**Product**
A benchtop analyzer for clinical chemistry. It doses patient samples and reagents, keeps the mixture at body temperature and measures its colour. A PC controls it.

**Who needs it**
Small hospitals, clinics and veterinary practices that now test by hand or send samples away. They have one bench, no plumbing and no resident technician. Distributors install and service it.

**Goals**
- At least 180 tests an hour; reactions followed for up to 10 minutes at 37 °C
- At 37 °C within 15 minutes, from a 20 °C room
- At least 30 sample tubes (12 x 75 mm) and 24 reagents of 25 ml aboard
- Reagents at 12 °C or below in a 25 °C room, also while analysis is off
- Doses up to 350 microlitres, set in steps of 0.2 or finer
- At least six wavelengths from 340 to 700 nm; readable from 200 microlitres
- Reaction vessels washed by the machine and used again

**Fit and supply**
- At most 700 mm wide, 500 deep with its rear fittings, and 520 high when closed
- At most 40 kg, for two people to lift
- 220 V through an IEC C14 inlet, 300 W at most; Ethernet
- Water from an open tank; waste into cans

**Safety and service**
- Drives stop when the cover is lifted; the cover stays where it is left and needs at most 50 N
- IEC 61010-1 and IEC 61326-2-6
- Pumps, valves and drives reachable from the sides

**Business**
- 400 a year, at a middle price: cost matters, but wrong results cost more
- The maker builds laboratory instruments by hand in a small team. It can pay for small moulds, not for housing-sized ones.

---

## What 180 tests an hour asks

One test every 20 s. Ten minutes of reaction occupy 600 / 20 = 30 vessels. I take 48 and leave 18 places for dosing, stirring and washing.

Each test needs a sample dose and a reagent dose. For each, the arm swings at most 280° (1.6 s at 180°/s) and lifts about 350 mm in all (1.8 s at 200 mm/s). A 350 microlitre dose moves the plunger 17.8 mm out and back, 3.6 s at 10 mm/s. Together that is 10.4 s of the 20, before ramps, rinsing and the reagent's warming. One arm should be enough; a timed cycle must show it.

## Cold on the right, warm on the left

| Choice | Taken | Set aside, and why |
|---|---|---|
| Turntables | One cold carousel for tubes and bottles, one warm rotor | A third turntable adds a spindle, a drive and bench width |
| Reaching them | One swinging, lifting arm | A gantry needs rails over the whole deck, above open liquids |
| Warming cuvettes | Heated dry trough | A water bath must be filled, cleaned and kept free of growth |
| Colours | Eight splitter cubes, read together | A filter wheel moves and reads one colour at a time |
| Large panels | Thermoformed ABS | Injection moulding needs the large tools that the brief rules out; forming tools are as large but cheaper, and still to be priced |

The carousel holds 28 bottles at 82.5 mm radius and 37 tubes at 115. Rotor and carousel axes lie 194 and 192 mm from the arm's, so a reach of 140 crosses the cuvette ring (radius 75) and both carousel rings. Raised, the probe's tip clears the deck by 13 mm and the carousel's lid by 9.

## Three units used twice

At 400 a year, repeated units save drawings, jigs and spares. Carousel and rotor share a bearing housing with two 6001 bearings. Probe and stirrer share a swing-and-lift unit on a 12 mm hollow ball spline. Washer and dosing pump share a screw slide.

| Axis | Needs | Drive gives |
|---|---|---|
| Carousel | 0.016 kg m² x 31 rad/s² = 0.5 N m | 0.4 x 80/20 = 1.6 N m |
| Rotor | 0.001 x 31 = 0.03 N m, plus seal drag | 0.4 x 72/20 = 1.4 N m |
| Arm swing | 0.3 kg x (0.14 m)² x 31 = 0.2 N m | 0.4 x 60/20 = 1.2 N m |
| Stirrer swing | 0.3 x (0.07)² x 31 = 0.05 N m | 0.4 x 60/30 = 0.8 N m |
| Arm lift | about 6 N, at the bottom | 60 N |
| Wash lift | about 3 N of weight, 2 N of needle springs | 120 N |
| Dosing plunger | about 5 N of seal friction and suction | 200 N |

The accelerations reach 180°/s in 0.1 s. A soft spring carries the lifting column in place of a brake. It pulls 2.8 N with the arm raised and, at 0.05 N/mm, 7.8 N with it 100 mm down, against about 3 N of weight. So a lowered probe doesn't drop when power fails.

The rotor's 72:20 belt gives 720 / 48 = 15 full steps a cuvette. The carousel's 800 steps divide by neither 37 nor 28, so its stations need microsteps.

## Metering and warming the dose

A 5 mm plunger on a 1 mm lead screw moves 19.6 mm² x 0.005 mm = 0.098 microlitres a full step. The washer's 4 mm lead would give 0.39 and miss the target. The flush valve sits on the pump head, so no soft hose belongs to the metered volume.

Reagent leaves the well at about 8 °C. Eight turns of dosing tube round a 42 °C core hold 316 microlitres; the last 49 stay unheated. If it warms fully on the way, a 350 dose lands at (49 x 8 + 301 x 42) / 350 = 37 °C. Smaller doses arrive cooler, 33.5 °C at 196 microlitres. The trough warms them through almost 1 mm of air, which takes minutes, so 37 °C from the start isn't shown. A core temperature that follows the dose must be worked out: 46.7 °C for 196.

## Trough and light path

The aluminium trough weighs about 0.84 kg. A 40 W foil heater brings it from 20 to 37 °C in 0.84 x 900 x 17 / 40 = 320 s, before losses. The beam's windows are 3.5 mm wide and end 4.75 mm above the cuvette's floor, so about 145 microlitres cover them.

A 10 W halogen lamp shines through the cuvette into the cubes. It gives little light at 340 nm, so each photodiode has its own gain. The cuvettes need a UV-transmitting acrylic, which the model doesn't name yet; UV-stabilised grades block 340 nm.

## Keeping reagents cold

The spun aluminium well has 10 mm of foam. At 12 °C in a 25 °C room, side and floor leak 0.13 m² x 3.5 W/m²K x 13 K = 6 W; the lid adds about 3, before the housing's own warmth and dew. Two 40 mm Peltier modules cool it from a supply of their own, which stays on while analysis is off. Two screws on disc springs press each module with 2 x 500 N / 1,600 mm² = 0.6 MPa. Their hot air leaves through the base. The 15 mm feet leave 2,360 mm² round each outlet, close to its own 2,460.

## Pieces, materials, processes

| Family | Material | Process, and what it asks |
|---|---|---|
| Front panel, cheeks, deck, hood | ABS V0 | Thermoformed, routed: drafted sides, rounded corners |
| Window | Acrylic | Cut flat, draped hot: one bend direction |
| Base, unit plates, uprights | Aluminium 6061-T6 | Laser cut, drilled in jigs: flat parts |
| Side frames, splash wall, port rail | Galvanised steel, 1.5 mm | Laser, brake: straight bends |
| Rear cover, hinge beam | Steel DC01 | Laser, the beam also bent; powder coated, earth points masked |
| Housings, sleeves, spindles | Aluminium, stainless 303 | Turned; bearing seats cut in one chucking |
| Optics blocks, trough | Aluminium, black anodised | Milled; the trough turned first |
| Cuvettes; carriers, head covers | Acrylic; ABS | Injection moulded: small tools, draft |
| Cold well | Aluminium 1050 | Spun: round, with a corner radius |
| Bottles | HDPE | Blow moulded |
| Probe, needles, paddle | Stainless 316 | Capillary tube and wire, cut or bent |
| Pump head, manifold | Acrylic | Machined, so that bubbles show |

Motors, belts, rails, splines, bearings, diaphragm pumps, valves, hinges, lamp and power supplies are bought.

## Mains, cables and hoses

Two 150 W supplies, 24 and 12 V, and five of the seven boards stand behind an earthed splash wall. Hoses have their own bay beside it. The wiring is sized for 6 A at 24 V and 7.2 A at 12 V: 230 W, or about 265 W from the mains at 87% efficiency. Surge arrays protect the bus at each board's socket.

The probe's 2.2 mm cable and 1.6 mm tube pass down the column's 6 mm bore into a slack loop. Wash hoses arch out of the rear tower.

## Building and servicing

Pumps go on the base first, then the arm units, reagent unit and reaction unit, each built on the bench. Frames, electrics, looms and hoses follow, with a leak test before the deck comes down over the columns. Then come front panel, cheeks, turntables and heads, and last the rear cover and hood.

Each cheek hangs on four hooks. With the hood open and one screw out, it lifts 9 mm and comes off. Behind it, the frame has windows of 120 x 150 mm, two on the left and one on the right.

## Check against the brief

| Target | Verdict |
|---|---|
| 700 x 500 x 520 mm | Met: 630 x 446 x 463, with screw heads and drain spout |
| 40 kg | Met: 36 kg |
| 180 tests an hour | To be tested; 10.4 s of moves in 20 |
| 37 °C in 15 min | To be tested; 5.4 min before losses. Small doses start too cool: open |
| 30 tubes, 24 reagents of 25 ml | Met: 37, and 28 of about 30 ml |
| 12 °C | To be tested |
| 350 microlitres, 0.2 steps | Met: 510 a stroke, 0.098 a step |
| Six wavelengths, 200 microlitres | Met by layout: eight, 145; 340 nm open: the cuvettes' acrylic must be named, then sensitivity tested |
| Washed, reused vessels | Three wash stations; carry-over to be tested |
| 220 V, 300 W, C14, Ethernet | Met: about 265 W |
| Open tank, waste cans | Met: own pumps, gravity drain |
| Cover | Stays: 9 N m of hinge friction against 4.7 of weight. Should lift with 13.7 / 0.412 + 12 N of magnets = 45 N, to be measured. Drive stop open: the reed only signals axis board 2. A circuit that cuts both axis boards' motor power isn't in the model yet; it must be added and tested |
| Both standards | To be tested |
| Side access | Open: pumps, valves and rotor drive lie near the left windows, but the arm and dosing units stand about 300 mm in, and the stirrer's and carousel's motors behind closed sheet. The frames need more or larger windows, then a test of reach |
| Middle price | Not costed; due before release |

The hood hangs on three 3 N m hinges. With 2 N m ones the friction margin would be only 1.3 N m; once worn, they would let it sink, onto the hands of whoever loads tubes. With 9 - 4.7 = 4.3 N m in hand, the hinges can lose nearly half their friction before it sinks. The price is a heavier lift; hinge friction scatters, so the 45 N must be measured against the 50 N allowed before release.

Weak spots that stay open:
- The probe stops 5.6 mm above a tube's floor and leaves about 0.3 ml there. The buyer must say whether small samples can spare it.
- Open, the hood reaches about 825 mm above the bench, so no shelf can hang lower. Whether the benches allow that is still to be asked.
- The surge arrays let the bus exceed its receivers' steady limits for the length of a pulse, and the last bus cable isn't a twisted pair. That cable must become one, and the pulses be checked against the receivers' ratings; then the immunity tests must prove both.

design.py (build123d, millimetres) builds the pieces and their assembly, and ends with product, the parts list, where each made piece names the folder of its shop programs. Its other words: bodies: what moves as one, the first standing still; joins: how the copies of a body hold; joints: a tree, each at 0 in the pose drawn; stops: copies that meet at the end of a range; loops: pins that close a linkage; couples: gears, screws, belts and cables; springs: their two ends; order: each copy with the way it comes from, and how far; show: about six seconds of the product at work; carries: the load of its use; yearly: how many are made in a year; spec: the ratings, loads, sizes and flows of such a product; drives: what moves each axis; tools: tool points with their payload; harnesses: wires and cables with their ends, holds and runs, cut to length. Part 1 of 5:

FILE: design.py
import math
from functools import cache

from build123d import *


# ---------------------------------------------------------------- sizes: housing
WIDTH, DEPTH, HEIGHT = 625, 425, 460
MID_X = WIDTH / 2
FOOT_H = 15
DECK_Z, TOWER_Y, TOWER_Z = 282, 383, 444
CORNER_R, TOWER_R = 10, 7
SKIN, HOOD_WALL, SHELL_WALL = 5, 4, 3  # wall thicknesses
UNDER_DECK = DECK_Z - SKIN
BROW_Z, CROWN, CROWN_R, ROOF_END_Z = 380, (160, HEIGHT + 2), 170, 445
FRONT_SLOPE = math.atan2(CROWN[1] - BROW_Z, CROWN[0])
REAR_SLOPE = math.atan2(CROWN[1] - ROOF_END_Z, TOWER_Y - CROWN[0])
SEAM_KNEE_Z = 359
SEAM = [(92, DECK_Z, 45), (165, 333, 70), (TOWER_Y - (TOWER_Z - SEAM_KNEE_Z) * math.tan(REAR_SLOPE), SEAM_KNEE_Z, 52)]
RECESS_SIDE, RECESS_LOW, RECESS_HIGH, RECESS = 12, 33, 368, 2
PANEL_GAP, SHELL_R, SHELL_DRAFT = 0.3, 4, 1.5  # the front panel meets the cheeks in the recess's step
SHELL_X, DECK_EDGE = RECESS_SIDE + PANEL_GAP, SKIN + PANEL_GAP
LEDGE_BOND, BLOCK_BOND = 0.2, 0.3  # the glue lines take up the formed wall's scatter
RETURN_Y, RETURN_Z, RETURN_R = 15, (23, 260), 4.5  # the returns that stiffen the front panel's sides
HOOD_GAP, HOOD_OPEN, HOOD_SWING = 2, 5, 80
HOOD_PULL, HOOD_DRAFT = math.degrees(FRONT_SLOPE), 1  # the cheeks lean in to leave the forming tool
HINGE_Y, HINGE_Z, HINGE_X = 412, 429, (70, MID_X, WIDTH - 70)  # the pins lie inside the tower
HINGE_W, HINGE_CASE_Z, HINGE_SCREWS_Z = 16, (386, 433), (393, 425)
GOOSENECK_W, GOOSENECK_R, HINGE_FOOT, FOOT_SCREWS_Y = 12, (33, 39), (20, 44, 5), (-44, -20)
HINGE_PLATE_T, HINGE_BEAM_T = 6, 3
WINDOW_W, WINDOW_FRONT, WINDOW_T = 380, 68, 4
WINDOW_REAR, WINDOW_LAP = 300, 12
SIDE_SCREW = (89, 74)
HOOK_SPOTS = (40, 235), (300, 235), (405, 60), (405, 395)  # each cheek hangs on four hooks, and its screw locks it there
HOOK_W, HOOK_FOOT, HOOK_LIP, HOOK_T, CHEEK_DROP = 12, 20, 8, 2.5, 9
LEDGE, LUG_W, LUG_Y = 15, 20, 48
SHELL_SCREWS, SHELL_BLOCK, INSERT_D, INSERT_L = [(x, 14) for x in (110, MID_X, WIDTH - 110)], (30, 10), 5, 8
SCOOP_W, SCOOP_H, SCOOP_Y, SCOOP_R = 105, 15, 10, 5  # lets the fingers under the hood's lip
COLUMN_HOLE = 26
COUNTERSINK, RINSE_HOLE = 9, 26
CATCHES, CATCH_D, HOOD_SENSOR_X = [(x, 13) for x in (60, WIDTH - 60)], 8, 500
REED_OFFSET = 10  # the magnet stands over one blade of the reed: 3 mT along it with the hood shut, 0.4 with the lip 20 up

# ---------------------------------------------------------------- sizes: deck layout
ROTOR = (135, 165)
CUVETTES, CARRIERS, CUVETTE_R = 48, 6, 75
STIRRER_REACH, STIRRER_ANGLE, STIRRER_SWING, STIRRER_STROKE, STIRRER_Z = 70, 160, 70, 55, 355
ARM_REACH, ARM_ANGLE, ARM_SWING, ARM_STROKE, ARM_Z = 140, 270, 140, 100, 398
ARM, CAROUSEL, WASH, DOSER = (294, 277), (470, 200), (105, 275), (308, 75)
BOTTLES, BOTTLE_R, TUBES, TUBE_R = 28, 82.5, 37, 115
WASH_STATIONS, WASH_STROKE, WASH_Z, WASH_LEAD = (112.5, 105, 90), 45, 345, 4
DOSE_STROKE, DOSE_LEAD, PLUNGER_D = 26, 1, 5  # 0.098 microlitres a full step, 510 a stroke
COLUMN_D = 12

# ---------------------------------------------------------------- sizes: frame
PLATE, SHEET, BEND_R = 6, 1.5, 2
BASE_Z = FOOT_H + PLATE
FEET = [(x, y) for x in (50, WIDTH - 50) for y in (55, DEPTH - 55)]
FRAME_X, FRAME_SCREWS_Y, DECK_SCREWS_Y = 19, (45, 215, 385), (40, 350)
FRAME_WINDOWS_Y, DECK_TAB = (175, 320), 36
REAR_SCREWS_Z = {"rail": (36, 68), "cover": (95, 190, 285), "beam": (315, 420)}
RAIL_TOP, COVER_TOP = 80, 300
RAIL_SCREWS = [(x, 412) for x in (175, 425, 545)]
WALL_Y, WALL_X, RETURN_X = 343, (162, 594), 155
WALL_BACK = WALL_Y + SHEET
WALL_SCREWS = [(x, 331) for x in (185, 335, 575)]
GROMMET_Z, GROMMET_X, GROMMET_HOLE = 143, (215, 325, 435, 545), 25
HOSE_PORT = (120, 395)  # in the tower's front
FAN_HOLES, CASE_FAN = 50, (470, 370)  # 60 mm fans
GUARD_PCD, GUARD_T, AIR_INLETS = FAN_HOLES * math.sqrt(2), 1.6, [(72 + 16 * k, y) for k in range(5) for y in (70, 370)]
PORT_Z, DRAIN_X, INLET_X, SWITCH_X, EARTH_X = 50, 60, 572, (525, 490), 455
WATER_PORT, *WASTE_PORTS = [(x, z) for z in (64, 38) for x in (135, 105)]  # water; strong waste, condensate, dilute waste
SUPPLY_X, SUPPLY_Z, SUPPLY_HOLES = (180, 390), 75, ((24, 0), (102, 0))
BOARD_T, STANDOFF_H, BOARD_EDGE = 1.6, 8, 4
WALL_BOARD_Z, AXIS_BOARD, FLUID_BOARD, COOLER_BOARD, MAIN_BOARD = 216, (112, 100), (106, 100), (70, 100), (200, 44)
FLUID_X, AXIS_X, COOLER_X, MAIN_AT = 219, (333, 450), 550, (300, 400)

# ---------------------------------------------------------------- sizes: drives
NEMA, NEMA_HOLES, NEMA_PILOT, NEMA_L, SHAFT_L = 42.3, 31, 22, 40, 24  # NEMA 17
BELT_PITCH, BELT_W, BELT_T, PULLEY_L, PULLEY_SCREW_Z = 2, 6, 0.6, 17, 13  # GT2
FORK_SLOT_Z, FORK_HOLES = 10.5, ((8, -9.5), (8, 9.5))
RAIL_H, BLOCK_L, BLOCK_HOLES, BUFFER_D = 10, 29, [(y, z) for y in (-7.5, 7.5) for z in (-5, 5)], 8  # MGN9C
THREAD_PITCH = {2: 0.4, 2.5: 0.45, 3: 0.5, 4: 0.7, 5: 0.8, 6: 1, 6.35: 0.907, 10: 0.75, 25: 1}
SEAT_K5, DOWEL_HOLE = 0.005, 2.98  # a bearing seat's oversize on the radius; the hole for a 3 m6 pin
CARRIAGE_WALL = 6.4  # leaves the screws 0.4 short of the floor of a rail block's holes
UNF = 6.35  # 1/4-28 UNF fluid ports

# ---------------------------------------------------------------- sizes: spindle, reagent unit, reaction unit
REAGENT_Z, REACTION_Z, INSULATOR_L = 120, 184, 60
HOUSING_H, HOUSING_SEAT, HOUSING_PCD, SPINDLE_TOP, SPINDLE_END, DRIVE_PIN_R = 84, 76, 46, 90, -33.5, 12
DISC_Z, DISC_R = -PLATE - FORK_SLOT_Z - 0.5, 42
CAROUSEL_NOSE, HOUSING_PINS = (10, 4), [(0, side * HOUSING_PCD / 2) for side in (-1, 1)]
CAROUSEL_DRIVE, ROTOR_DRIVE = (80, 20, 250), (72, 20, 240)  # teeth, teeth, belt length
REAGENT_POSTS = [(x, y) for x in (-118, 118) for y in (-92, 92)]
WELL_POSTS = [(x, y) for x in (-65, 65) for y in (-65, 65)]
WELL_R, WELL_T, WELL_Z, FOAM = 128, 2, REAGENT_Z + INSULATOR_L, 10
COOLERS, COOLER_SCREWS, WELL_DRAIN, WELL_SENSOR = ((-80, 0), (80, 0)), ((0, -26), (0, 26)), (-95, 60), (40, 105)
TEC, TEC_T, TEC_LEAD, COLD_BLOCK_T, SINK, DUCT_D = 40, 4, 10, 8, (70, 100, 47.5), 60
SINK_Z = WELL_Z - COLD_BLOCK_T - TEC_T
COLD_BLOCK_L, COLD_BLOCK_SCREWS, CLAMP_POCKET = 68, [(x, y) for x in (-13, 13) for _, y in COOLER_SCREWS], (10.5, 4)
DISC_SPRING = 10, 4.2, 0.6, 0.66  # outside, bore, thickness, height at 500 N: two screws press each module with 0.6 MPa
FINS, FIN_ROOT, FIN_TIP = 12, 2, 1.2
TRAY_Z, RACK_Z, TRAY_R, TRAY_T, HUB_PCD = 190, 240, 125, 2, 54
BOTTLE_L, BOTTLE_H, NECK_D, NECK_TOP, BOTTLE_WALL = 40, 58, 12, 70, 0.8
REACTION_POSTS = [(42, 112), (42, 322), (152, 322), (250, 198), (153, 42)]
TROUGH_Z, TROUGH_H, TROUGH_R, CHANNEL_W, TROUGH_PCD, TROUGH_FOAM = REACTION_Z + INSULATOR_L, 29, (56, 88), 10, 125, 8
BEAM_Z, BEAM_D, HEATER_D, HEATER_T, CUT_OUT_ANGLE, TROUGH_DRAIN = 256, 3.5, (175, 156), 1.5, 105, (-36, 63)
ROTOR_Z, ROTOR_T, CARRIER_T, CARRIER_R, CARRIER_PCD = REACTION_Z + SPINDLE_TOP, 4, 3, (48, 85), 112
CARRIER_SCREW, CARRIER_PINS = -9, (-23, 23)
LIGHT_PATH, CUVETTE_W, CUVETTE_H = 6, 5, 30
LAMP_X, LAMP_BLOCK_X, LAMP_FOOT, LENS_TUBE_L = 36, (29, 49), (25, 10), 12
LAMP_SCREWS, LAMP_PINS = ((44.5, -21), (44.5, 21)), ((34, -21), (34, 21))
SPIGOT_D, SPIGOT_H = 8, 2  # of the posts under trough and detector
DETECTOR_X, DETECTOR_POSTS, CHANNEL_X = (97, 189), ((124, -10), (164, -10)), [110 + 10 * k for k in range(8)]
DETECTOR_SCREWS = [(z, x) for z in (-8.2, 8.2) for x in (104, 185)]
CUBE, DETECTOR_BACK, FILTER_D, FILTER_Y, FILTER_PLATE, FILTER_PLATE_Y = 8, 10, 7, 5.5, (11.4, 81), 4.2
PHOTO_BOARD = (92, 56)
RINSE_D, RINSE_TOP, RINSE_IN, RINSE_OUT, RINSE_FLAT, RINSE_FLAT_W = 22, DECK_Z + 3, 250, 236, 10, 10
RINSE_WEIR, RINSE_MOUTH, RINSE_CUP, RINSE_FALL, RINSE_FALL_X = 276, 18, 6, 4.5, -6.7  # the bath covers 21.5 mm of the paddle; 500 microlitres wet 15.2

# ---------------------------------------------------------------- sizes: arm unit, heads, slides, fluid parts
UPRIGHT_X, UPRIGHT_T, UPRIGHT_Y, UPRIGHT_TOP = 30, 10, (-44, 60), 200
UPRIGHT_SCREWS = [(UPRIGHT_X + UPRIGHT_T / 2, y) for y in (-24, 54)]
UPRIGHT_PINS = [(UPRIGHT_X + UPRIGHT_T / 2, y) for y in (-14, 7)]
LIFT_Y, LIFT_MOTOR_Z, IDLER_Z, LIFT_PULLEY_X = 31, 45, 185, 12.5
LIFT_BLOCK_Z, LIFT_RAIL_Z, LIFT_RAIL_L, PAD_Z, CLAMP_X = 146, 28, 135, (158, 170), (10.5, 23.5),
SPRING_AT, SPRING_Z, MAST_Y, MAST_RELIEF = (16, -38), (136, 270), -32, 6
THRUST_SEAT, THRUST_DEPTH = 22.5, 3.6  # the lift's 21 mm thrust bearings float in it, so that the spline alone guides the column
CUP_SPIGOT, CUP_TOP, STOP_PIN_R, OVERSWING = 41, UPRIGHT_TOP + 2, 25, 2
CUP_Z, CUP_PCD, VANE_Z, SLEEVE_TOP, SHAFT_END = 177, 50, UPRIGHT_TOP + PLATE + FORK_SLOT_Z - 0.5, 240, 152
SLEEVE_D, SLEEVE_NUT_Z, SLEEVE_THREAD, SPANNER_HOLE = 25, VANE_Z + 1 + PULLEY_L, 7, 4  # M25 x 1
ARM_DRIVE, STIRRER_DRIVE = (60, 20, 220), (60, 30, 230)  # teeth, teeth, belt length
HEAD_W, HEAD_WALL, BEAM_LOW, BEAM_TOP, COLLAR_PCD = 26, 1.8, 2, 5, 16.5
STIRRER_ROOF = ((-20, 18), (8, 18, 40), (35, 27, 60), (66, 27, 30), (92, 22))
ARM_ROOF = ((-20, 24), (15, 24, 60), (55, 35, 60), (105, 35, 100), (162, 21))
COVER_SCREWS = {"arm": [(22, -4.8), (ARM_REACH - 14, 4.8)], "stirrer": [(22, -4.8), (STIRRER_REACH - 20, 4.8)]}
NEEDLE_D, NEEDLE_WALL, NEEDLE_GIVE, PROBE_L, PROBE_BEND, PROBE_TOP, PROBE_TAIL = 1.5, 0.35, 3, 103, 4, 14, 30
PROBE_BORE, TIP_D, TIP_WALL, TIP_L, TIP_OUT, UNION_L, UNION_SEAT, UNION_THREAD = 0.5, 0.8, 0.2, 12, 8, 14, 6, 5
GUIDE_L, GUIDE_SPIGOT, KEEPER_T, DOSING_HOSE = 25, 9, 1.5, (1.6, 1)
LEVEL_Z, LEVEL_T, SPACER_H = BEAM_TOP + 2, 1, 2
PREHEATER_X, PREHEATER_D, PREHEATER_H, PREHEATER_Z, PREHEATER_TURNS = 78, 14, 17, LEVEL_Z + LEVEL_T + SPACER_H, 8
PREHEATER_SCREWS, PREHEATER_SENSOR = ((0, -5), (0, 5)), (5, 0)
LEVEL_BOARD, LEVEL_X, LEVEL_HOLES = (72, 18), 74, ((-32, 5), (18, 5))
LEVEL_THROUGH = [(PREHEATER_X - LEVEL_X + x, y) for x, y in PREHEATER_SCREWS]  # the preheater stands over the board, next to the probe
PADDLE_D, PADDLE_Z, BLADE_L, SPINNER_D, SPINNER_L = 1.6, (-45.5, -7), 10, 17, 17
SUCTION_Z, FILL_D, FILL_R, FILL_Z, FILL_BEND = (-48, 30), 1.2, (77, 83), (-25, -16, -10, 26), 4
SUCTION_BEVEL, SUCTION_TOUCH = 15, 1  # the bevelled points land on the cuvette's floor and give this far
WASH_TAIL, WASH_TAIL_ANGLE, WASH_GRIP = (96, 20), 123, (36, 11)  # the bar's tail ends in a deeper grip, by which it is lifted off for cleaning
SCREW_OFFSET, BED_X, BED_L, BED_Y, BED_SCREWS, SLIDE_LOW, SLIDE_RAIL_Z, SLIDE_RAIL_L = 18, 25, 91, (-32, 24), ((30, -18), (30, 18)), 23.5, 8.5, 75
BED_PINS, BED_FEET, PUMP_HEAD_W, PUMP_HEAD_L, PUMP_SCREWS = ((30, -27), (30, 9)), ((-20, 25), (18, 70)), 32, 50, ((0, -11), (0, 11))
END_SCREWS, END_PINS, END_PIN_HOLE = ((30, -15), (30, 12)), ((30, -21), (30, 19)), 3.1
BUSH_D, BUSH_COLLAR, BUSH_BORE = 9, (12, 2.5), PLUNGER_D + 0.03
SEAL_D, SEAL_L, SEAL_FLANGE = 8, 3, 0.5  # its flange is 0.6 thick when free
PLUNGER_WASHER, PLUNGER_FLOAT = (9, 3.2, 0.8), 0.5  # outside, bore, thickness; radial play in the carriage
PLUNGER_SPRING, PLUNGER_POCKET = (8, 1, 7), 9  # outside, wire, fitted length; diameter
RETAINER_D, RETAINER_FLANGE, RETAINER_GAP = 5, (12, 2), 0.2
PUMPS, PUMP_HOLES = ((165, 285), (110, 285), (55, 285)), ((-19, -22), (19, -22))
MANIFOLD, MANIFOLD_SIZE, MANIFOLD_HOLES = (156, 160), (88, 32, 24), ((-39.5, 9), (39.5, 9))
VALVE_X, VALVE_HOLES = [18 * k - 27 for k in range(4)], ((-5, -12), (5, 12))
DRAIN_PORTS, DRAIN_SCREWS = ((7, 0), (-7, 0)), ((-14.5, 0), (14.5, 0))

CUT, KEEP = Mode.SUBTRACT, Mode.INTERSECT
CENTRE = ((0, 0),)
UP, DOWN, LEFT, RIGHT, FRONT, REAR = (0, 0, 1), (0, 0, -1), (-1, 0, 0), (1, 0, 0), (0, -1, 0), (0, 1, 0)


def polar(r, angle, centre=(0, 0)):
    return centre[0] + r * math.cos(math.radians(angle)), centre[1] + r * math.sin(math.radians(angle))


def circle_of(d, count, start=0, centre=(0, 0)):
    return [polar(d / 2, start + 360 * k / count, centre) for k in range(count)]


def shifted(spots, centre):
    return [(u + centre[0], v + centre[1]) for u, v in spots]


def square_of(side, centre=(0, 0)):
    return shifted([(u * side / 2, v * side / 2) for u in (-1, 1) for v in (-1, 1)], centre)


def board_holes(size, centre=(0, 0)):
    return shifted([(u * (size[0] / 2 - BOARD_EDGE), v * (size[1] / 2 - BOARD_EDGE)) for u in (-1, 1) for v in (-1, 1)], centre)


def carried(place, spots):
    return [tuple((place * Pos(u, v)).position)[:2] for u, v in spots]


def swapped(spots):
    return [(v, u) for u, v in spots]


def bearing_to(a, b):
    return math.degrees(math.atan2(b[1] - a[1], b[0] - a[0]))


def arm_angle(centre, r, side):
    """Where the probe's arc crosses a pitch circle."""
    far = math.dist(ARM, centre)
    return (bearing_to(ARM, centre) + side * math.degrees(math.acos((far ** 2 + ARM_REACH ** 2 - r ** 2) / (2 * far * ARM_REACH)))) % 360


def pulley_r(teeth):
    return teeth * BELT_PITCH / math.tau - 0.25


def belt_centres(large, small, length):
    straight = length - (large + small) * BELT_PITCH / 2
    return (straight + math.sqrt(straight ** 2 - 8 * (pulley_r(large) - pulley_r(small)) ** 2)) / 4


STIRRER = polar(-STIRRER_REACH, STIRRER_ANGLE, polar(CUVETTE_R, -90, ROTOR))
RINSE_WELLS = [polar(ARM_REACH, ARM_ANGLE, ARM), polar(STIRRER_REACH, STIRRER_ANGLE + STIRRER_SWING / 2, STIRRER)]
TO_CUVETTE, TO_TUBE, TO_BOTTLE = arm_angle(ROTOR, CUVETTE_R, 1), arm_angle(CAROUSEL, TUBE_R, -1), arm_angle(CAROUSEL, BOTTLE_R, -1)
CARRIER_ANGLES = [180 / CUVETTES + 360 * k / CARRIERS for k in range(CARRIERS)]
CLAMP_Y = LIFT_Y - pulley_r(20) - BELT_T
CAROUSEL_FRAME, ROTOR_FRAME = Pos(*CAROUSEL, REAGENT_Z) * Rot(Z=90), Pos(*ROTOR, REACTION_Z) * Rot(Z=180)
ARM_FRAME, STIRRER_FRAME = Pos(*ARM) * Rot(Z=180), Pos(*STIRRER)
WASH_FRAME = Pos(*WASH, REACTION_Z) * Rot(Z=90) * Pos(SCREW_OFFSET, 0)
DOSER_FRAME = Plane((*DOSER, BASE_Z + BED_X + UPRIGHT_T), DOWN, REAR).location
DISC_FORKS = [Rot(Z=angle) * Pos(DISC_R - inward, 0, -PLATE) * Rot(X=180) for angle, inward in ((120, 2), (-120, 6))]
SWING_FORK = Rot(Z=-100) * Pos(29, 0, UPRIGHT_TOP + PLATE)
WASH_SPOTS = [polar(CUVETTE_R, a) for a in WASH_STATIONS]
FILL_SPOTS = [polar(FILL_R[1], a) for a in WASH_STATIONS[:2]]
WASH_CAP_SCREWS, WASH_COLUMN = ((-38, 72), (-9, 76)), (WASH[0] - ROTOR[0], WASH[1] - ROTOR[1])


# ---------------------------------------------------------------- features

def outline(points, plane=Plane.XY):
    """A closed sketch through (u, v) or (u, v, corner radius)."""
    with BuildSketch(plane) as sketch:
        with BuildLine():
            Polyline(*[p[:2] for p in points], close=True)
        make_face()
        for p in points:
            if len(p) > 2:
                fillet(sketch.vertices().sort_by_distance((*p[:2], 0))[0], p[2])
    return sketch.sketch


def pattern(draw, spots, plane):
    with BuildSketch(plane) as sketch:
        with Locations(*spots):
            draw()
    return sketch.sketch


def pads(draw, spots, start, end, plane=Plane.XY, mode=Mode.ADD, taper=0):
    """A shape at each spot of the plane, extruded from start to end along its normal."""
    extrude(pattern(draw, spots, plane.offset(start)), abs(end - start), dir=plane.z_dir * math.copysign(1, end - start), taper=taper, mode=mode)


def prism(points, start, end, plane=Plane.XY, mode=Mode.ADD):
    extrude(outline(points, plane.offset(start)), end - start, dir=plane.z_dir, mode=mode)


def block(x, y, z, mode=Mode.ADD, r=0):
    prism([(u, v, r) if r else (u, v) for u, v in ((x[0], y[0]), (x[1], y[0]), (x[1], y[1]), (x[0], y[1]))], *z, mode=mode)


def rods(d, start, end, spots=CENTRE, plane=Plane.XY):
    pads(lambda: Circle(d / 2), spots, start, end, plane)


def drill(d, start, end, spots=CENTRE, plane=Plane.XY):
    pads(lambda: Circle(d / 2), spots, start, end, plane, CUT)


def tap(d, start, end, spots=CENTRE, plane=Plane.XY):
    """Blind threads from start to end; the core drill goes four pitches further."""
    pitch = THREAD_PITCH[d]
    drill(d, start, end, spots, plane)
    drill(round(d - pitch, 2 if d < 3 else 1), end, end + math.copysign(4 * pitch, end - start), spots, plane)


def drilled_seat(d, start, end, spot, plane):
    """A drilled seat with its 118 degree point."""
    drill(d, start, end, [spot], plane)
    pads(lambda: Circle(d / 2), [spot], end, end + math.copysign(0.29 * d, end - start), plane, CUT, 59)


def windows(size, r, start, end, spots=CENTRE, plane=Plane.XY):
    pads(lambda: RectangleRounded(*size, r), spots, start, end, plane, CUT)


def lathe(*profile):
    """A body of revolution about Z through (radius, z)."""
    revolve(outline(profile, Plane.XZ), Axis.Z)


def motor_seat(centre, angle, start, end, plane=Plane.XY):
    """NEMA 17 pilot and screw slots, with 3 mm of travel to tension a belt."""
    pads(lambda: SlotCenterToCenter(3, NEMA_PILOT + 0.5, angle), [centre], start, end, plane, CUT)
    pads(lambda: SlotCenterToCenter(3, 3.6, angle), square_of(NEMA_HOLES, centre), start, end, plane, CUT)


def grille(centre, start, end, plane=Plane.XY):
    for offset, length in ((-19.5, 40), (-6.5, 54), (6.5, 54), (19.5, 40)):
        pads(lambda: SlotOverall(length, 7), [(centre[0], centre[1] + offset)], start, end, plane, CUT)


def angle_section(corner, u, v, thick=SHEET):
    """A bent sheet's section from its outer corner, with legs of u and v (signed)."""
    (a, b), s, t = corner, math.copysign(thick, u), math.copysign(thick, v)
    r = max(BEND_R, thick)
    return [(a + u, b), (a, b, r + thick), (a, b + v), (a + s, b + v), (a + s, b + t, r), (a + u, b + t)]


# ---------------------------------------------------------------- housing

def roof_z(y, inset=0):
    slope = FRONT_SLOPE if y < CROWN[0] else -REAR_SLOPE
    return CROWN[1] + (y - CROWN[0]) * math.tan(slope) - inset / math.cos(slope)


def crown(inset):
    shift = inset * (1 / math.cos(FRONT_SLOPE) - 1 / math.cos(REAR_SLOPE)) / (math.tan(FRONT_SLOPE) + math.tan(REAR_SLOPE))
    return CROWN[0] + shift, CROWN[1] - shift * math.tan(REAR_SLOPE) - inset / math.cos(REAR_SLOPE), CROWN_R - inset


ROOF = Plane((0, TOWER_Y, roof_z(TOWER_Y)), RIGHT, (0, math.sin(REAR_SLOPE), math.cos(REAR_SLOPE)))
WINDOW_ENDS = [ROOF.to_local_coords(Vector(0, y, roof_z(y))).Y for y in (WINDOW_FRONT, WINDOW_REAR)]
WINDOW_OPENING, WINDOW_MIDDLE = (WINDOW_W - 2 * WINDOW_LAP, WINDOW_ENDS[1] - WINDOW_ENDS[0] - 2 * WINDOW_LAP), sum(WINDOW_ENDS) / 2
HINGE_SCREWS = [(x, z) for x in HINGE_X for z in HINGE_SCREWS_Z]


def hood_edge(plane=Plane.XY):
    """The hood from the side: all that lies above the seam, less the gap."""
    with BuildSketch(plane) as side:
        add(outline([(-30, DECK_Z), *SEAM, (TOWER_Y + 40 * math.tan(REAR_SLOPE), TOWER_Z + 40), (-30, TOWER_Z + 40)]))
        offset(amount=-HOOD_GAP)
    return side.sketch


@cache
def hood_body(inset):
    """The hood as a solid, inset from its outer face, running on past its trimmed edges."""
    pull = Vector(UP).rotate(Axis.X, HOOD_PULL)
    with BuildPart() as body:
        prism([(inset, 150), (inset, roof_z(inset, inset)), crown(inset), (640, roof_z(640, inset)), (640, 150)], -10, WIDTH + 10, Plane.YZ)
        for side in (-1, 1):
            split(bisect_by=Plane((MID_X + side * (MID_X - inset), *SEAM[1][:2]), z_dir=Vector(side, 0, 0) + pull * math.tan(math.radians(HOOD_DRAFT))), keep=Keep.BOTTOM)
        fillet([e for e in body.edges() if e.center().Z > 151 and e.center().Y < 639 and (abs(e.center().X - MID_X) > 1 or e.center().Y < 10)], CORNER_R - inset)
        rim = lambda y, less: outline([(RECESS_SIDE + less, 140), (WIDTH - RECESS_SIDE - less, 140), (WIDTH - RECESS_SIDE - less, RECESS_HIGH - less), (RECESS_SIDE + less, RECESS_HIGH - less)], Plane.XZ.offset(-y))
        loft([rim(inset - 0.1, -0.25 - inset / 5), rim(inset + RECESS, 2.5 * RECESS - inset / 5)], ruled=True, mode=CUT)
    return body.part


@cache
def make_hood():
    with BuildPart() as hood:
        add(hood_body(0))
        add(hood_body(HOOD_WALL), mode=CUT)
        extrude(hood_edge(Plane.YZ.offset(-20)), WIDTH + 40, dir=RIGHT, mode=KEEP)
        windows(WINDOW_OPENING, 8, -80, 10, [(MID_X, WINDOW_MIDDLE)], ROOF)
    return hood.part


@cache
def make_window():
    a, b = WINDOW_FRONT - WINDOW_T * math.sin(FRONT_SLOPE), WINDOW_REAR + WINDOW_T * math.sin(REAR_SLOPE)
    with BuildPart() as pane:
        prism([(WINDOW_FRONT, roof_z(WINDOW_FRONT)), crown(0), (WINDOW_REAR, roof_z(WINDOW_REAR)), (b, roof_z(b, -WINDOW_T)), crown(-WINDOW_T), (a, roof_z(a, -WINDOW_T))],
              MID_X - WINDOW_W / 2, MID_X + WINDOW_W / 2, Plane.YZ)
        fillet([e for e in pane.edges() if abs(e.length - WINDOW_T) < 0.01], 12)
    return pane.part


@cache
def finger_scoop(inset):
    """The hollow under the hood's lip, grown by inset."""
    with BuildPart() as scoop:
        pads(lambda: RectangleRounded(6 * SCOOP_H + 2 * inset, SCOOP_W + 2 * inset, SCOOP_R + inset), [(DECK_Z + 2 * SCOOP_H, MID_X)], 0, SCOOP_Y + inset, Plane.ZX, taper=2 * SHELL_DRAFT)
        fillet(scoop.edges().group_by(Axis.Y)[-1], SHELL_R + inset)
    return scoop.part


def scoop_notch():
    wall = SHELL_WALL + PANEL_GAP
    windows((SCOOP_W + 2 * wall, 2 * (SCOOP_Y + wall)), SHELL_R + wall, UNDER_DECK - LEDGE, DECK_Z, [(MID_X, 0)])


@cache
def shell_body(inset):
    """The front panel as a solid, inset from its outer face, running on past its trimmed edges."""
    step, low, high, back = RECESS_LOW - inset / 5, FOOT_H - 20, DECK_Z + 20, 40
    with BuildPart() as body:
        prism([(inset, low), (inset, step), (inset + RECESS, step + 2.5 * RECESS), (inset + RECESS, high), (back, high), (back, low)], 0, WIDTH, Plane.YZ)
        for side in (-1, 1):
            split(bisect_by=Plane((MID_X + side * (MID_X - SHELL_X - inset), RETURN_Y, 0), z_dir=(side, -math.tan(math.radians(SHELL_DRAFT)), 0)), keep=Keep.BOTTOM)
        fillet([e for e in body.edges() if abs(e.center().X - MID_X) > 1 and e.bounding_box().max.Y < back - 1], RETURN_R - inset)
        add(finger_scoop(inset), mode=CUT)
    return body.part


@cache
def make_shell():
    edge = RECESS + SHELL_WALL
    with BuildPart() as shell:
        add(shell_body(0))
        add(shell_body(SHELL_WALL), mode=CUT)
        block((0, WIDTH), (-1, RETURN_Y), (FOOT_H, DECK_Z), KEEP)
        for x in (0, WIDTH - 20):
            for z in ((FOOT_H, RETURN_Z[0]), (RETURN_Z[1], DECK_Z)):
                block((x, x + 20), (edge, RETURN_Y), z, CUT)  # for the base and the ledge
    return shell.part


@cache
def cheek_body(inset):
    """The left cheek as a solid, inset from its outer face, running on past its trimmed edges."""
    with BuildPart() as body:
        block((inset, 40), (inset, DEPTH + 20), (FOOT_H - 20, TOWER_Z - inset))
        face = body.faces().sort_by(Axis.X)[0]
        fillet([face.edges().sort_by(Axis.Y)[0], face.edges().sort_by(Axis.Z)[-1]], CORNER_R - inset)
    return body.part


def cheek_edge(plane=Plane.XY):
    return outline([(0, FOOT_H), (0, DECK_Z), *SEAM, (TOWER_Y, TOWER_Z, TOWER_R), (DEPTH, TOWER_Z), (DEPTH, FOOT_H, 3)], plane)


@cache
def make_left_cheek():
    with BuildPart() as cheek:
        add(cheek_body(0))
        add(cheek_body(SKIN), mode=CUT)
        extrude(cheek_edge(Plane.YZ), RECESS_SIDE, dir=RIGHT, mode=KEEP)
        drill(4.5, 0, SKIN, [SIDE_SCREW], Plane.YZ)
    return cheek.part


@cache
def make_right_cheek():
    with BuildPart() as cheek:
        mirror(make_left_cheek(), Plane.YZ.offset(MID_X))
    return cheek.part


HOOK_H = HOOK_T + SHEET + 0.1


@cache
def make_cheek_hook():  # its foot is bonded to the cheek, and its lip drops behind the side frame
    with BuildPart() as hook:
        pads(lambda: RectangleRounded(HOOK_FOOT + HOOK_LIP, HOOK_W, 2), [((HOOK_LIP - HOOK_FOOT) / 2, 0)], 0, HOOK_H, taper=1)
        prism([(-0.1, HOOK_H), (0, HOOK_T), (HOOK_LIP - 3, HOOK_T), (HOOK_LIP, HOOK_T - 1), (HOOK_LIP, HOOK_H)], -HOOK_W, HOOK_W, Plane.XZ, CUT)
    return hook.part


@cache
def make_shell_block():  # bonded inside the front panel's border; it stands on the base
    wall, half = SHELL_WALL + BLOCK_BOND - SHELL_SCREWS[0][1], SHELL_BLOCK[0] / 2
    with BuildPart() as boss:
        block((-half, half), (wall, wall + 20), (0, SHELL_BLOCK[1]))
        drill(INSERT_D, 0, SHELL_BLOCK[1])
    return boss.part


@cache
def make_deck_ledge():  # bonded inside the front panel, under the deck's edge; its lugs reach under the side frames' tabs
    end, rear, bay = SHELL_X + 0.7, SKIN + LEDGE, MID_X - SCOOP_W / 2
    half = [(end, SKIN + LEDGE_BOND), (end, LUG_Y, 3), (end + LUG_W, LUG_Y, 3), (end + LUG_W, rear, 6), (bay - 20, rear, 12), (bay, rear + 6, 12)]
    with BuildPart() as ledge:
        prism(half + [(WIDTH - x, *rest) for x, *rest in half[::-1]], UNDER_DECK - LEDGE, UNDER_DECK)
        for x in (0, WIDTH - 50):
            block((x, x + 50), (rear + 1, LUG_Y), (UNDER_DECK - SHEET, UNDER_DECK), CUT)
        scoop_notch()
        drill(INSERT_D, UNDER_DECK - LEDGE, UNDER_DECK, DECK_FRONT_SCREWS)
    return ledge.part


DECK_FRONT_SCREWS, DECK_REAR_SCREWS = ([(x, y) for x in (FRAME_X, WIDTH - FRAME_X)] for y in DECK_SCREWS_Y)
LID_KEY = (0, WELL_R)


def deck_face(inset, front=DECK_EDGE, rear=DEPTH):
    """Deck, tower front and tower top from the side, inset from their outer face."""
    return [(front, DECK_Z - inset), (TOWER_Y + inset, DECK_Z - inset, TOWER_R + inset), (TOWER_Y + inset, TOWER_Z - inset, TOWER_R - inset), (rear, TOWER_Z - inset)]


@cache
def make_deck():
    t, shoulder = SKIN, TOWER_Z - SKIN - PANEL_GAP
    half = [(DECK_EDGE, UNDER_DECK), (DECK_EDGE, shoulder, CORNER_R - t), (SHELL_X, shoulder), (SHELL_X, TOWER_Z)]  # the cheeks' tops turn in over these shoulders
    with BuildPart() as deck:
        prism(deck_face(0) + deck_face(t)[::-1], DECK_EDGE, WIDTH - DECK_EDGE, Plane.YZ)
        fillet(deck.edges().filter_by(Axis.Z).group_by(Axis.Y)[0], CORNER_R - t)
        prism(half + [(WIDTH - x, *rest) for x, *rest in half[::-1]], -DEPTH, 0, Plane.XZ, KEEP)
        drill(2 * TROUGH_R[1], UNDER_DECK, DECK_Z, [ROTOR])
        scoop_notch()
        drill(COLUMN_HOLE, UNDER_DECK, DECK_Z, [STIRRER, WASH, ARM])
        drill(RINSE_HOLE, UNDER_DECK, DECK_Z, RINSE_WELLS)
        drill(CATCH_D + 0.2, UNDER_DECK, DECK_Z, CATCHES)
        drill(2 * WELL_R, UNDER_DECK, DECK_Z, [CAROUSEL])
        windows((21, 9), 2, UNDER_DECK, DECK_Z, shifted([LID_KEY], CAROUSEL))
        drill(4.5, UNDER_DECK, DECK_Z, DECK_REAR_SCREWS)
        with Locations(*[(*spot, DECK_Z) for spot in DECK_FRONT_SCREWS]):
            CounterSinkHole(4.5 / 2, COUNTERSINK / 2, t, 90)  # ISO 10642 M4, flush with the deck
        windows((HINGE_CASE_Z[1] - HINGE_CASE_Z[0] + 1, HINGE_W + 1), 2.5, TOWER_Y, TOWER_Y + t, [(sum(HINGE_CASE_Z) / 2, x) for x in HINGE_X], Plane.ZX)
        drill(GROMMET_HOLE, TOWER_Y, TOWER_Y + t, swapped([HOSE_PORT]), Plane.ZX)
    return deck.part


@cache
def make_hinge_plate():  # bonded under the roof, so that no screw shows outside
    with BuildPart() as plate:
        block((-50, 50), (-54, -6), (0, HINGE_PLATE_T), r=4)
        drill(4, 0, HINGE_PLATE_T, [(0, y) for y in FOOT_SCREWS_Y])
    return plate.part


@cache
def make_hood_catch():  # carries a magnet inside the hood's lip
    wall = RECESS + HOOD_WALL - CATCHES[0][1]
    with BuildPart() as catch:
        prism([(-20, wall), (20, wall), (10, 9, 5), (-10, 9, 5)], 0, SKIN)
        drill(CATCH_D + 0.2, 0, SKIN)
    return catch.part


@cache
def make_deck_collar():  # keeps spills away from the probe's and the washer's column
    r = COLUMN_HOLE / 2 - 0.1
    with BuildPart() as collar:
        lathe((10.5, -SKIN), (r - 0.5, -SKIN), (r, 0.5 - SKIN), (r, 0), (15, 0), (15, 2), (13, 4), (10.5, 4))
    return collar.part


@cache
def make_lid():
    with BuildPart() as lid:
        rods(2 * WELL_R - 1, -4, 0)
        pads(lambda: RectangleRounded(20, 8, 2), [LID_KEY], -4, 0)
        fillet([e for e in lid.edges().filter_by(Axis.Z) if abs(abs(e.center().X) - 10) < 0.01 and e.center().Y < WELL_R], 1.6)
        rods(2 * WELL_R + 14, 0, 4)
        drill(10, -4, 4, [polar(ARM_REACH, a, (ARM[0] - CAROUSEL[0], ARM[1] - CAROUSEL[1])) for a in (TO_TUBE, TO_BOTTLE)])
        drill(4.5, -4, 4)
    return lid.part


# ---------------------------------------------------------------- frame

@cache
def make_base():
    z = FOOT_H, BASE_Z
    fans = shifted(COOLERS, CAROUSEL)
    with BuildPart() as base:
        block((SKIN + 0.5, WIDTH - SKIN - 0.5), (SKIN + 0.5, DEPTH), z, r=6)
        drill(6, *z, FEET)
        drill(5.5, *z, REACTION_POSTS + shifted(REAGENT_POSTS, CAROUSEL) + carried(ARM_FRAME, UPRIGHT_SCREWS) + carried(STIRRER_FRAME, UPRIGHT_SCREWS))
        drill(3.1, *z, carried(ARM_FRAME, UPRIGHT_PINS) + carried(STIRRER_FRAME, UPRIGHT_PINS))
        drill(4, *z, [(x, y) for x in (FRAME_X, WIDTH - FRAME_X) for y in FRAME_SCREWS_Y] + RAIL_SCREWS + WALL_SCREWS)
        drill(4, *z, [s for fan in fans for s in square_of(FAN_HOLES, fan)] + [s for pump in PUMPS for s in shifted(PUMP_HOLES, pump)])
        drill(4, *z, shifted(MANIFOLD_HOLES, MANIFOLD) + carried(DOSER_FRAME * Plane.YZ.location, BED_FEET))
        drill(3, *z, MAIN_HOLES)
        drill(4.5, *z, SHELL_SCREWS)
        drill(DUCT_D - 4, *z, fans)  # the coolers' hot air leaves here
        drill(4, *z, GUARD_SCREWS)
        pads(lambda: SlotOverall(60, 8, 90), AIR_INLETS, *z, mode=CUT)  # the rear ones also drain the hoses' bay
    return base.part


MAIN_HOLES = board_holes(MAIN_BOARD, MAIN_AT) + shifted([(14, MAIN_BOARD[1] / 2 - BOARD_EDGE)], MAIN_AT)
GUARD_SCREWS = [s for fan in shifted(COOLERS, CAROUSEL) for s in circle_of(GUARD_PCD, 4, 0, fan)]


def side_frame(windows_y):
    rear, top, bend = DEPTH - SHEET, TOWER_Z - SKIN - 6, BEND_R + SHEET + 1
    with BuildPart() as frame:
        prism([(16, BASE_Z + bend), (rear - bend, BASE_Z + bend), (rear - bend, top), (TOWER_Y + 9, top, 3), (TOWER_Y + 9, UNDER_DECK - bend, 12), (16, UNDER_DECK - bend)], SKIN, SKIN + SHEET, Plane.YZ)
        prism(angle_section((BASE_Z, SKIN), bend, 22), 16, rear - 8, Plane.ZX)
        prism(angle_section((SKIN, rear), 22, -bend), BASE_Z + 7, top)
        for y in DECK_SCREWS_Y:
            prism(angle_section((UNDER_DECK, SKIN), -bend, 22), y - DECK_TAB / 2, y + DECK_TAB / 2, Plane.ZX)
        windows((120, 150), 12, SKIN, SKIN + SHEET, [(y, 150) for y in windows_y], Plane.YZ)
        drill(4.5, BASE_Z, BASE_Z + SHEET, [(FRAME_X, y) for y in FRAME_SCREWS_Y])
        drill(4.5, UNDER_DECK - SHEET, UNDER_DECK, DECK_FRONT_SCREWS[:1])
        slot = HOOK_FOOT + CHEEK_DROP + 1
        windows((HOOK_W + 1, slot), 0.5, SKIN, SKIN + SHEET, shifted(HOOK_SPOTS, (0, slot / 2)), Plane.YZ)
        drill(5.4, SKIN, SKIN + SHEET, [SIDE_SCREW], Plane.YZ)  # M4 clinch nuts
        drill(5.4, UNDER_DECK - SHEET, UNDER_DECK, DECK_REAR_SCREWS[:1])
        drill(5.4, rear - SHEET, rear, [(z, FRAME_X) for row in REAR_SCREWS_Z.values() for z in row], Plane.ZX)
    return frame.part


@cache
def make_left_frame():
    return side_frame(FRAME_WINDOWS_Y)


@cache
def make_right_frame():  # it has no rear window, and so closes the mains bay with earthed steel
    left_hand = side_frame(FRAME_WINDOWS_Y[:1])
    with BuildPart() as frame:
        mirror(left_hand, Plane.YZ.offset(MID_X))
    return frame.part


WALL_BOARDS = [(FLUID_BOARD, FLUID_X), (AXIS_BOARD, AXIS_X[0]), (AXIS_BOARD, AXIS_X[1]), (COOLER_BOARD, COOLER_X)]
WALL_STANDOFFS = [s for size, x in WALL_BOARDS for s in board_holes(size, (x, WALL_BOARD_Z))]
SUPPLY_SCREWS = [s for x in SUPPLY_X for s in shifted(SUPPLY_HOLES, (x, SUPPLY_Z))]


@cache
def make_splash_wall():  # its return shuts the electrics off from the hoses' bay
    half, bend, rear, top = (UNDER_DECK - BASE_Z) / 2, BEND_R + SHEET + 1, DEPTH - SHEET - 1, HOSE_PORT[1] + 15
    with BuildPart() as wall:
        prism(angle_section((WALL_BACK, BASE_Z), -22, half), *WALL_X, Plane.YZ)
        prism(angle_section((WALL_Y, UNDER_DECK), 22, -half), *WALL_X, Plane.YZ)
        prism(angle_section((RETURN_X, WALL_Y), WALL_X[0] - RETURN_X, bend), BASE_Z + bend, UNDER_DECK - bend)
        prism([(WALL_Y + bend, BASE_Z), (DEPTH - 21, BASE_Z), (DEPTH - 21, BASE_Z + 2), (rear, BASE_Z + 2, 2), (rear, top, 3), (TOWER_Y + 8, top, 3),
               (TOWER_Y + 8, UNDER_DECK - 1, 12), (WALL_Y + bend, UNDER_DECK - 1)], RETURN_X, RETURN_X + SHEET, Plane.YZ)
        drill(4.5, BASE_Z, BASE_Z + SHEET, WALL_SCREWS)
        drill(GROMMET_HOLE, WALL_Y, WALL_BACK, [(GROMMET_Z, x) for x in GROMMET_X], Plane.ZX)
        drill(4.2, WALL_Y, WALL_BACK, swapped(WALL_STANDOFFS), Plane.ZX)  # M3 clinch standoffs
        drill(3.4, WALL_Y, WALL_BACK, swapped(SUPPLY_SCREWS), Plane.ZX)
    return wall.part


PANEL_X, PANEL_Y = (SKIN + 0.5, WIDTH - SKIN - 0.5), (DEPTH - SHEET, DEPTH)


def rear_screws(row):
    return [(x, z) for x in (FRAME_X, WIDTH - FRAME_X) for z in REAR_SCREWS_Z[row]]


MAIN_Z = BASE_Z + 10
LEVEL_SOCKETS, NETWORK_SOCKET, BNC_Y = (-76, -52, -28), 38, 14.5  # along the main board

@cache
def make_port_rail():
    bend, board = BEND_R + SHEET + 1, MAIN_Z + BOARD_T
    with BuildPart() as rail:
        block(PANEL_X, PANEL_Y, (BASE_Z + bend, RAIL_TOP))
        prism(angle_section((DEPTH, BASE_Z), -20, bend), 30, WIDTH - 30, Plane.YZ)
        drill(4.5, BASE_Z, BASE_Z + SHEET, RAIL_SCREWS)
        block((MAIN_AT[0] - MAIN_BOARD[0] / 2 - 4, MAIN_AT[0] + MAIN_BOARD[0] / 2 + 4), (DEPTH - 20, DEPTH), (BASE_Z, BASE_Z + bend), CUT)
        drill(4.5, *PANEL_Y, swapped(rear_screws("rail") + shifted(DRAIN_SCREWS, (DRAIN_X, PORT_Z))), Plane.ZX)
        drill(14.5, *PANEL_Y, [(PORT_Z, DRAIN_X)], Plane.ZX)
        drill(10.2, *PANEL_Y, swapped([WATER_PORT, *WASTE_PORTS]), Plane.ZX)
        drill(13, *PANEL_Y, [(board + 8, MAIN_AT[0] + x) for x in LEVEL_SOCKETS], Plane.ZX)  # BNC
        windows((16, 18), 1, *PANEL_Y, [(board + 7, MAIN_AT[0] + NETWORK_SOCKET)], Plane.ZX)  # RJ45
        pads(lambda: Rectangle(12.9, 19.2), [(PORT_Z, x) for x in SWITCH_X], *PANEL_Y, Plane.ZX, CUT)
        windows((32, 28), 2, *PANEL_Y, [(PORT_Z, INLET_X)], Plane.ZX)  # IEC 60320 C14 with fuse drawer
        drill(3.4, *PANEL_Y, [(PORT_Z, INLET_X + x) for x in (-18, 18)], Plane.ZX)
        drill(4, *PANEL_Y, [(PORT_Z, EARTH_X)], Plane.ZX)
    return rail.part


@cache
def make_rear_cover():
    with BuildPart() as cover:
        block(PANEL_X, PANEL_Y, (RAIL_TOP + 1, COVER_TOP))
        fillet(cover.edges().filter_by(Axis.Y), 2)
        drill(4.5, *PANEL_Y, swapped(rear_screws("cover")), Plane.ZX)
        pads(lambda: SlotOverall(70, 3, 90), [(100 + 9 * k, 240 + 90 * n) for k in range(6) for n in range(4)], *PANEL_Y, Plane.ZX, CUT)
    return cover.part


HINGE_BEAM_Y = PANEL_Y[0], PANEL_Y[0] + HINGE_BEAM_T


@cache
def make_hinge_beam():
    top = TOWER_Z - SKIN
    with BuildPart() as beam:
        prism(angle_section((HINGE_BEAM_Y[1], top), -32, COVER_TOP + 1 - top, HINGE_BEAM_T), *PANEL_X, Plane.YZ)
        for x in (0, WIDTH - CORNER_R):
            block((x, x + CORNER_R), (TOWER_Y, HINGE_BEAM_Y[1]), (top - 2 * HINGE_BEAM_T - 1, top), CUT)  # clears the cheeks' rounded tops
        drill(4.5, *HINGE_BEAM_Y, swapped(rear_screws("beam") + HINGE_SCREWS), Plane.ZX)
        drill(4.5, *HINGE_BEAM_Y, swapped(square_of(FAN_HOLES, CASE_FAN)), Plane.ZX)
        grille(CASE_FAN[::-1], *HINGE_BEAM_Y, Plane.ZX)
    return beam.part


def post(d, length, thread):
    with BuildPart() as part:
        lathe((0, 0), (d / 2 - 0.5, 0), (d / 2, 0.5), (d / 2, length - 0.5), (d / 2 - 0.5, length), (0, length))
        tap(thread, 0, 13)
        tap(thread, length, length - 13)
    return part.part


@cache
def make_short_post():
    return post(16, REAGENT_Z - PLATE - BASE_Z, 5)


@cache
def make_long_post():
    return post(16, REACTION_Z - PLATE - BASE_Z, 5)


@cache
def make_insulating_post():
    return post(14, INSULATOR_L, 4)


@cache
def make_locating_post():  # its spigots put trough and detector on the beam
    r, low, high = SPIGOT_D / 2 - 0.025, -SPIGOT_H, INSULATOR_L + SPIGOT_H
    with BuildPart() as part:
        lathe((0, low), (r - 0.3, low), (r, low + 0.3), (r, 0), (7, 0), (7, INSULATOR_L), (r, INSULATOR_L), (r, high - 0.3), (r - 0.3, high), (0, high))
        tap(4, low, low + 15)
        tap(4, high, high - 15)
    return part.part


def spigot_seats(spots, face, way):
    for spot in spots:
        drilled_seat(SPIGOT_D, face, face + way * (SPIGOT_H + 0.2), spot, Plane.XY)


# ---------------------------------------------------------------- spindle, shared by carousel and rotor

@cache
def ring(outer, inner, length):
    with BuildPart() as part:
        rods(outer, 0, length)
        if inner:
            drill(inner, 0, length)
    return part.part


@cache
def make_spindle_housing():  # 28 H7 for two 6001 bearings, 24 for the lip seal
    with BuildPart() as housing:
        lathe((14.5, 0), (28, 0), (28, PLATE), (18, PLATE), (18, HOUSING_H - 1), (17, HOUSING_H), (12.5, HOUSING_H), (12, HOUSING_H - 0.5), (12, HOUSING_SEAT), (14, HOUSING_SEAT), (14, 0.5))
        drill(4.5, 0, PLATE, circle_of(HOUSING_PCD, 4, 45))
        drill(3.1, 0, PLATE, HOUSING_PINS)
    return housing.part


def spindle_with(pilot, lead, tip_r):
    """A spindle whose nose is a pilot and a tapered lead."""
    top, end, nose = SPINDLE_TOP, SPINDLE_END, SPINDLE_TOP + pilot + lead
    with BuildPart() as spindle:
        lathe((0, end), (5.5, end), (5.99, end + 0.5), (5.99, -1), (6 + SEAT_K5, 0), (6 + SEAT_K5, HOUSING_SEAT), (7.7, HOUSING_SEAT), (8, HOUSING_SEAT + 1), (8, top - 5), (17, top - 5), (17, top), (5.98, top), (5.98, top + pilot), (tip_r, nose), (0, nose))
        tap(6, nose, nose - 14)
        tap(5, end, end + 13)
        drill(DOWEL_HOLE, top - 5, top, [(DRIVE_PIN_R, 0)])
        block((5, 7), (-6, 6), (end, DISC_Z + 4), CUT)  # flat for code disc and set screw
    return spindle.part


@cache
def make_spindle():
    return spindle_with(3, 0.5, 5.5)


@cache
def make_carousel_spindle():  # centres the carousel before it meets the drive pin
    return spindle_with(*CAROUSEL_NOSE, 4.5)


@cache
def make_bearing_tube():
    return ring(27.8, 24, HOUSING_SEAT - 16)


@cache
def make_inner_tube():  # takes the end screw's force from inner ring to inner ring, past the balls
    return ring(16, 12.2, HOUSING_SEAT - 16)


@cache
def make_spindle_spacer():
    return ring(16, 12.2, -DISC_Z - 1)


def code_disc(slots):
    with BuildPart() as disc:
        rods(2 * DISC_R, 0, 1)
        drill(12.1, 0, 1)
        block((5.05, 7), (-5, 5), (0, 1))
        with PolarLocations(DISC_R, slots, -120):
            Box(8, 1.5, 4, mode=CUT)
        with PolarLocations(DISC_R, 1, -120):
            Box(16, 1.5, 4, mode=CUT)  # the home slot
    return disc.part


@cache
def make_carousel_code_disc():
    return code_disc(TUBES)


@cache
def make_rotor_code_disc():
    return code_disc(CUVETTES)


def spindle_seat(frame, drive):
    """In a unit's plate: the spindle's hole and screws, its forks and its motor."""
    plane = Plane(frame)
    drill(24, -PLATE, 0, plane=plane)
    drill(4, -PLATE, 0, circle_of(HOUSING_PCD, 4, 45), plane)
    drill(DOWEL_HOLE, -PLATE, 0, HOUSING_PINS, plane)
    drill(3, -PLATE, 0, [s for fork in DISC_FORKS for s in carried(fork, FORK_HOLES)], plane)
    motor_seat((belt_centres(*drive), 0), 0, -PLATE, 0, plane)


# ---------------------------------------------------------------- reagent unit

@cache
def make_reagent_plate():
    z = REAGENT_Z - PLATE, REAGENT_Z
    with BuildPart() as plate:
        pads(lambda: RectangleRounded(256, 204, 10), [CAROUSEL], *z)
        spindle_seat(CAROUSEL_FRAME, CAROUSEL_DRIVE)
        drill(DUCT_D + 0.3, *z, shifted(COOLERS, CAROUSEL))
        drill(5.5, *z, shifted(REAGENT_POSTS, CAROUSEL))
        drill(4.5, *z, shifted(WELL_POSTS, CAROUSEL))
    return plate.part


WELL_H, WELL_CORNER, WELL_HOLE = UNDER_DECK - 1 - WELL_Z, 6, 44
FLOOR_SCREWS = [s for cooler in COOLERS for s in shifted(COLD_BLOCK_SCREWS, cooler)]


@cache
def make_cold_well():
    with BuildPart() as well:
        lathe((WELL_HOLE / 2, 0), (WELL_R + WELL_T, 0, WELL_CORNER + WELL_T), (WELL_R + WELL_T, WELL_H), (WELL_R, WELL_H), (WELL_R, WELL_T, WELL_CORNER), (WELL_HOLE / 2, WELL_T))
        drill(4.5, 0, WELL_T, WELL_POSTS + FLOOR_SCREWS)
        drill(7, 0, WELL_T, [WELL_DRAIN])
    return well.part


@cache
def make_well_collar():  # seals the well round the spindle's housing and keeps that housing's warmth out
    r = WELL_HOLE / 2 - 0.1
    with BuildPart() as collar:
        lathe((18.1, 0), (r, 0), (r, WELL_T), (24.5, WELL_T), (24.5, WELL_T + 2), (18.1, WELL_T + 2))
    return collar.part


def jacket(r, t, height, gap):
    with BuildPart() as wrap:
        revolve(outline([(r, 0), (r + t, 0), (r + t, height), (r, height)], Plane.XZ.rotated((0, 0, gap / 2))), Axis.Z, 360 - gap)
    return wrap.part


@cache
def make_well_jacket():
    return jacket(WELL_R + WELL_T, FOAM, UNDER_DECK - WELL_Z, 0.4)


@cache
def make_well_mat():
    with BuildPart() as mat:
        rods(2 * (WELL_R + WELL_T + FOAM), 0, FOAM)
        drill(37, 0, FOAM)
        drill(15, 0, FOAM, [*WELL_POSTS, WELL_DRAIN, WELL_SENSOR])
        windows((TEC + 2, COLD_BLOCK_L + 2), 2, 0, FOAM, COOLERS)
        windows((36, 12), 2, 0, FOAM, [(side * 50, TEC_LEAD) for side in (-1, 1)])  # for the modules' leads
    return mat.part


@cache
def make_drain_nipple():
    with BuildPart() as nipple:
        lathe((1.5, WELL_T), (3.45, WELL_T), (3.45, 0), (5, 0), (5, -6), (2.5, -6), (2.5, -13), (2.1, -14), (1.5, -14))
    return nipple.part


@cache
def make_cold_block():  # it bridges the module and bears the clamp screws; the well's floor only lies on it
    with BuildPart() as part:
        pads(lambda: Rectangle(TEC, COLD_BLOCK_L), CENTRE, 0, COLD_BLOCK_T)
        drill(4.5, 0, COLD_BLOCK_T, COOLER_SCREWS)
        drill(CLAMP_POCKET[0], COLD_BLOCK_T - CLAMP_POCKET[1], COLD_BLOCK_T, COOLER_SCREWS)
        drill(4, 0, COLD_BLOCK_T, COLD_BLOCK_SCREWS)
    return part.part


def sink_section():
    """Across the heat sink, as (z, x): an 8 mm base and tapered fins, which the reagent plate shrouds."""
    pitch, points = (SINK[0] - FIN_ROOT) / (FINS - 1), [(0, SINK[0] / 2), (0, -SINK[0] / 2)]
    for x in ((k - (FINS - 1) / 2) * pitch for k in range(FINS)):
        points += [(-8, x - FIN_ROOT / 2), (-SINK[2], x - FIN_TIP / 2), (-SINK[2], x + FIN_TIP / 2), (-8, x + FIN_ROOT / 2)]
    return points


@cache
def make_heat_sink():
    with BuildPart() as sink:
        prism(sink_section(), -SINK[1] / 2, SINK[1] / 2, Plane.ZX)
        drill(4, -8, 0, COOLER_SCREWS)
    return sink.part


DUCT_Z = BASE_Z + 25.5, REAGENT_Z


@cache
def make_duct():
    return ring(DUCT_D, DUCT_D - 4, DUCT_Z[1] - DUCT_Z[0])


@cache
def make_carousel_hub():
    seat, top = REAGENT_Z + SPINDLE_TOP - TRAY_Z, RACK_Z - TRAY_Z
    bore = seat + sum(CAROUSEL_NOSE) + 1
    with BuildPart() as hub:
        lathe((20.5, -TRAY_T), (22.4, -TRAY_T), (22.4, 0), (32, 0), (32, top), (15, top), (15, top + 4), (14, top + 5), (3.3, top + 5), (3.3, bore), (6.03, bore), (6.03, seat + 0.5), (6.5, seat), (20, seat), (20, 0.5 - TRAY_T))
        drill(3.1, seat, seat + 6, [(DRIVE_PIN_R, 0)])
        tap(4, 0, 10, circle_of(HUB_PCD, 3))
        tap(4, top, top - 10, circle_of(HUB_PCD, 3))
    return hub.part


TUBE_START, BOTTLE_START = (bearing_to(CAROUSEL, polar(ARM_REACH, a, ARM)) - 90 for a in (TO_TUBE, TO_BOTTLE))


def wedge(grow):
    """A bottle's plan about its neck."""
    half = lambda x: (BOTTLE_R + x) * math.tan(math.pi / BOTTLES) - 1.5 + grow
    return [(x, side * half(x), 5 + grow) for x, side in ((-BOTTLE_L / 2 - grow, -1), (BOTTLE_L / 2 + grow, -1), (BOTTLE_L / 2 + grow, 1), (-BOTTLE_L / 2 - grow, 1))]


@cache
def make_carousel_floor():
    with BuildPart() as floor:
        rods(2 * TRAY_R, 0, TRAY_T)
        drill(45, 0, TRAY_T)
        drill(4.5, 0, TRAY_T, circle_of(HUB_PCD, 3))
        drill(8, 0, TRAY_T, circle_of(2 * TUBE_R, TUBES, TUBE_START) + circle_of(2 * BOTTLE_R, BOTTLES, BOTTLE_START))
    return floor.part


@cache
def make_carousel_rack():
    with BuildPart() as rack:
        rods(2 * TRAY_R, 0, TRAY_T)
        drill(30.2, 0, TRAY_T)
        drill(4.5, 0, TRAY_T, circle_of(HUB_PCD, 3))
        drill(22, 0, TRAY_T, circle_of(92, 3, 60))  # finger holes
        drill(13.2, 0, TRAY_T, circle_of(2 * TUBE_R, TUBES, TUBE_START))  # tubes of 12 to 13 x 75
        with BuildSketch():
            with PolarLocations(BOTTLE_R, BOTTLES, BOTTLE_START):
                add(POCKET)
        extrude(amount=TRAY_T, dir=UP, mode=CUT)
    return rack.part


POCKET = outline(wedge(0.4))


@cache
def bottle_body(inset, top=NECK_TOP):
    with BuildPart() as body:
        prism(wedge(-inset), inset, BOTTLE_H - inset)
        fillet(body.edges().group_by(Axis.Z)[0], 4 - inset)
        fillet(body.edges().group_by(Axis.Z)[-1], 2 - inset)
        rods(NECK_D - 2 * inset, BOTTLE_H - 3, top)
    return body.part


@cache
def make_bottle():  # 30 ml
    with BuildPart() as bottle:
        add(bottle_body(0))
        add(bottle_body(BOTTLE_WALL), mode=CUT)
    return bottle.part
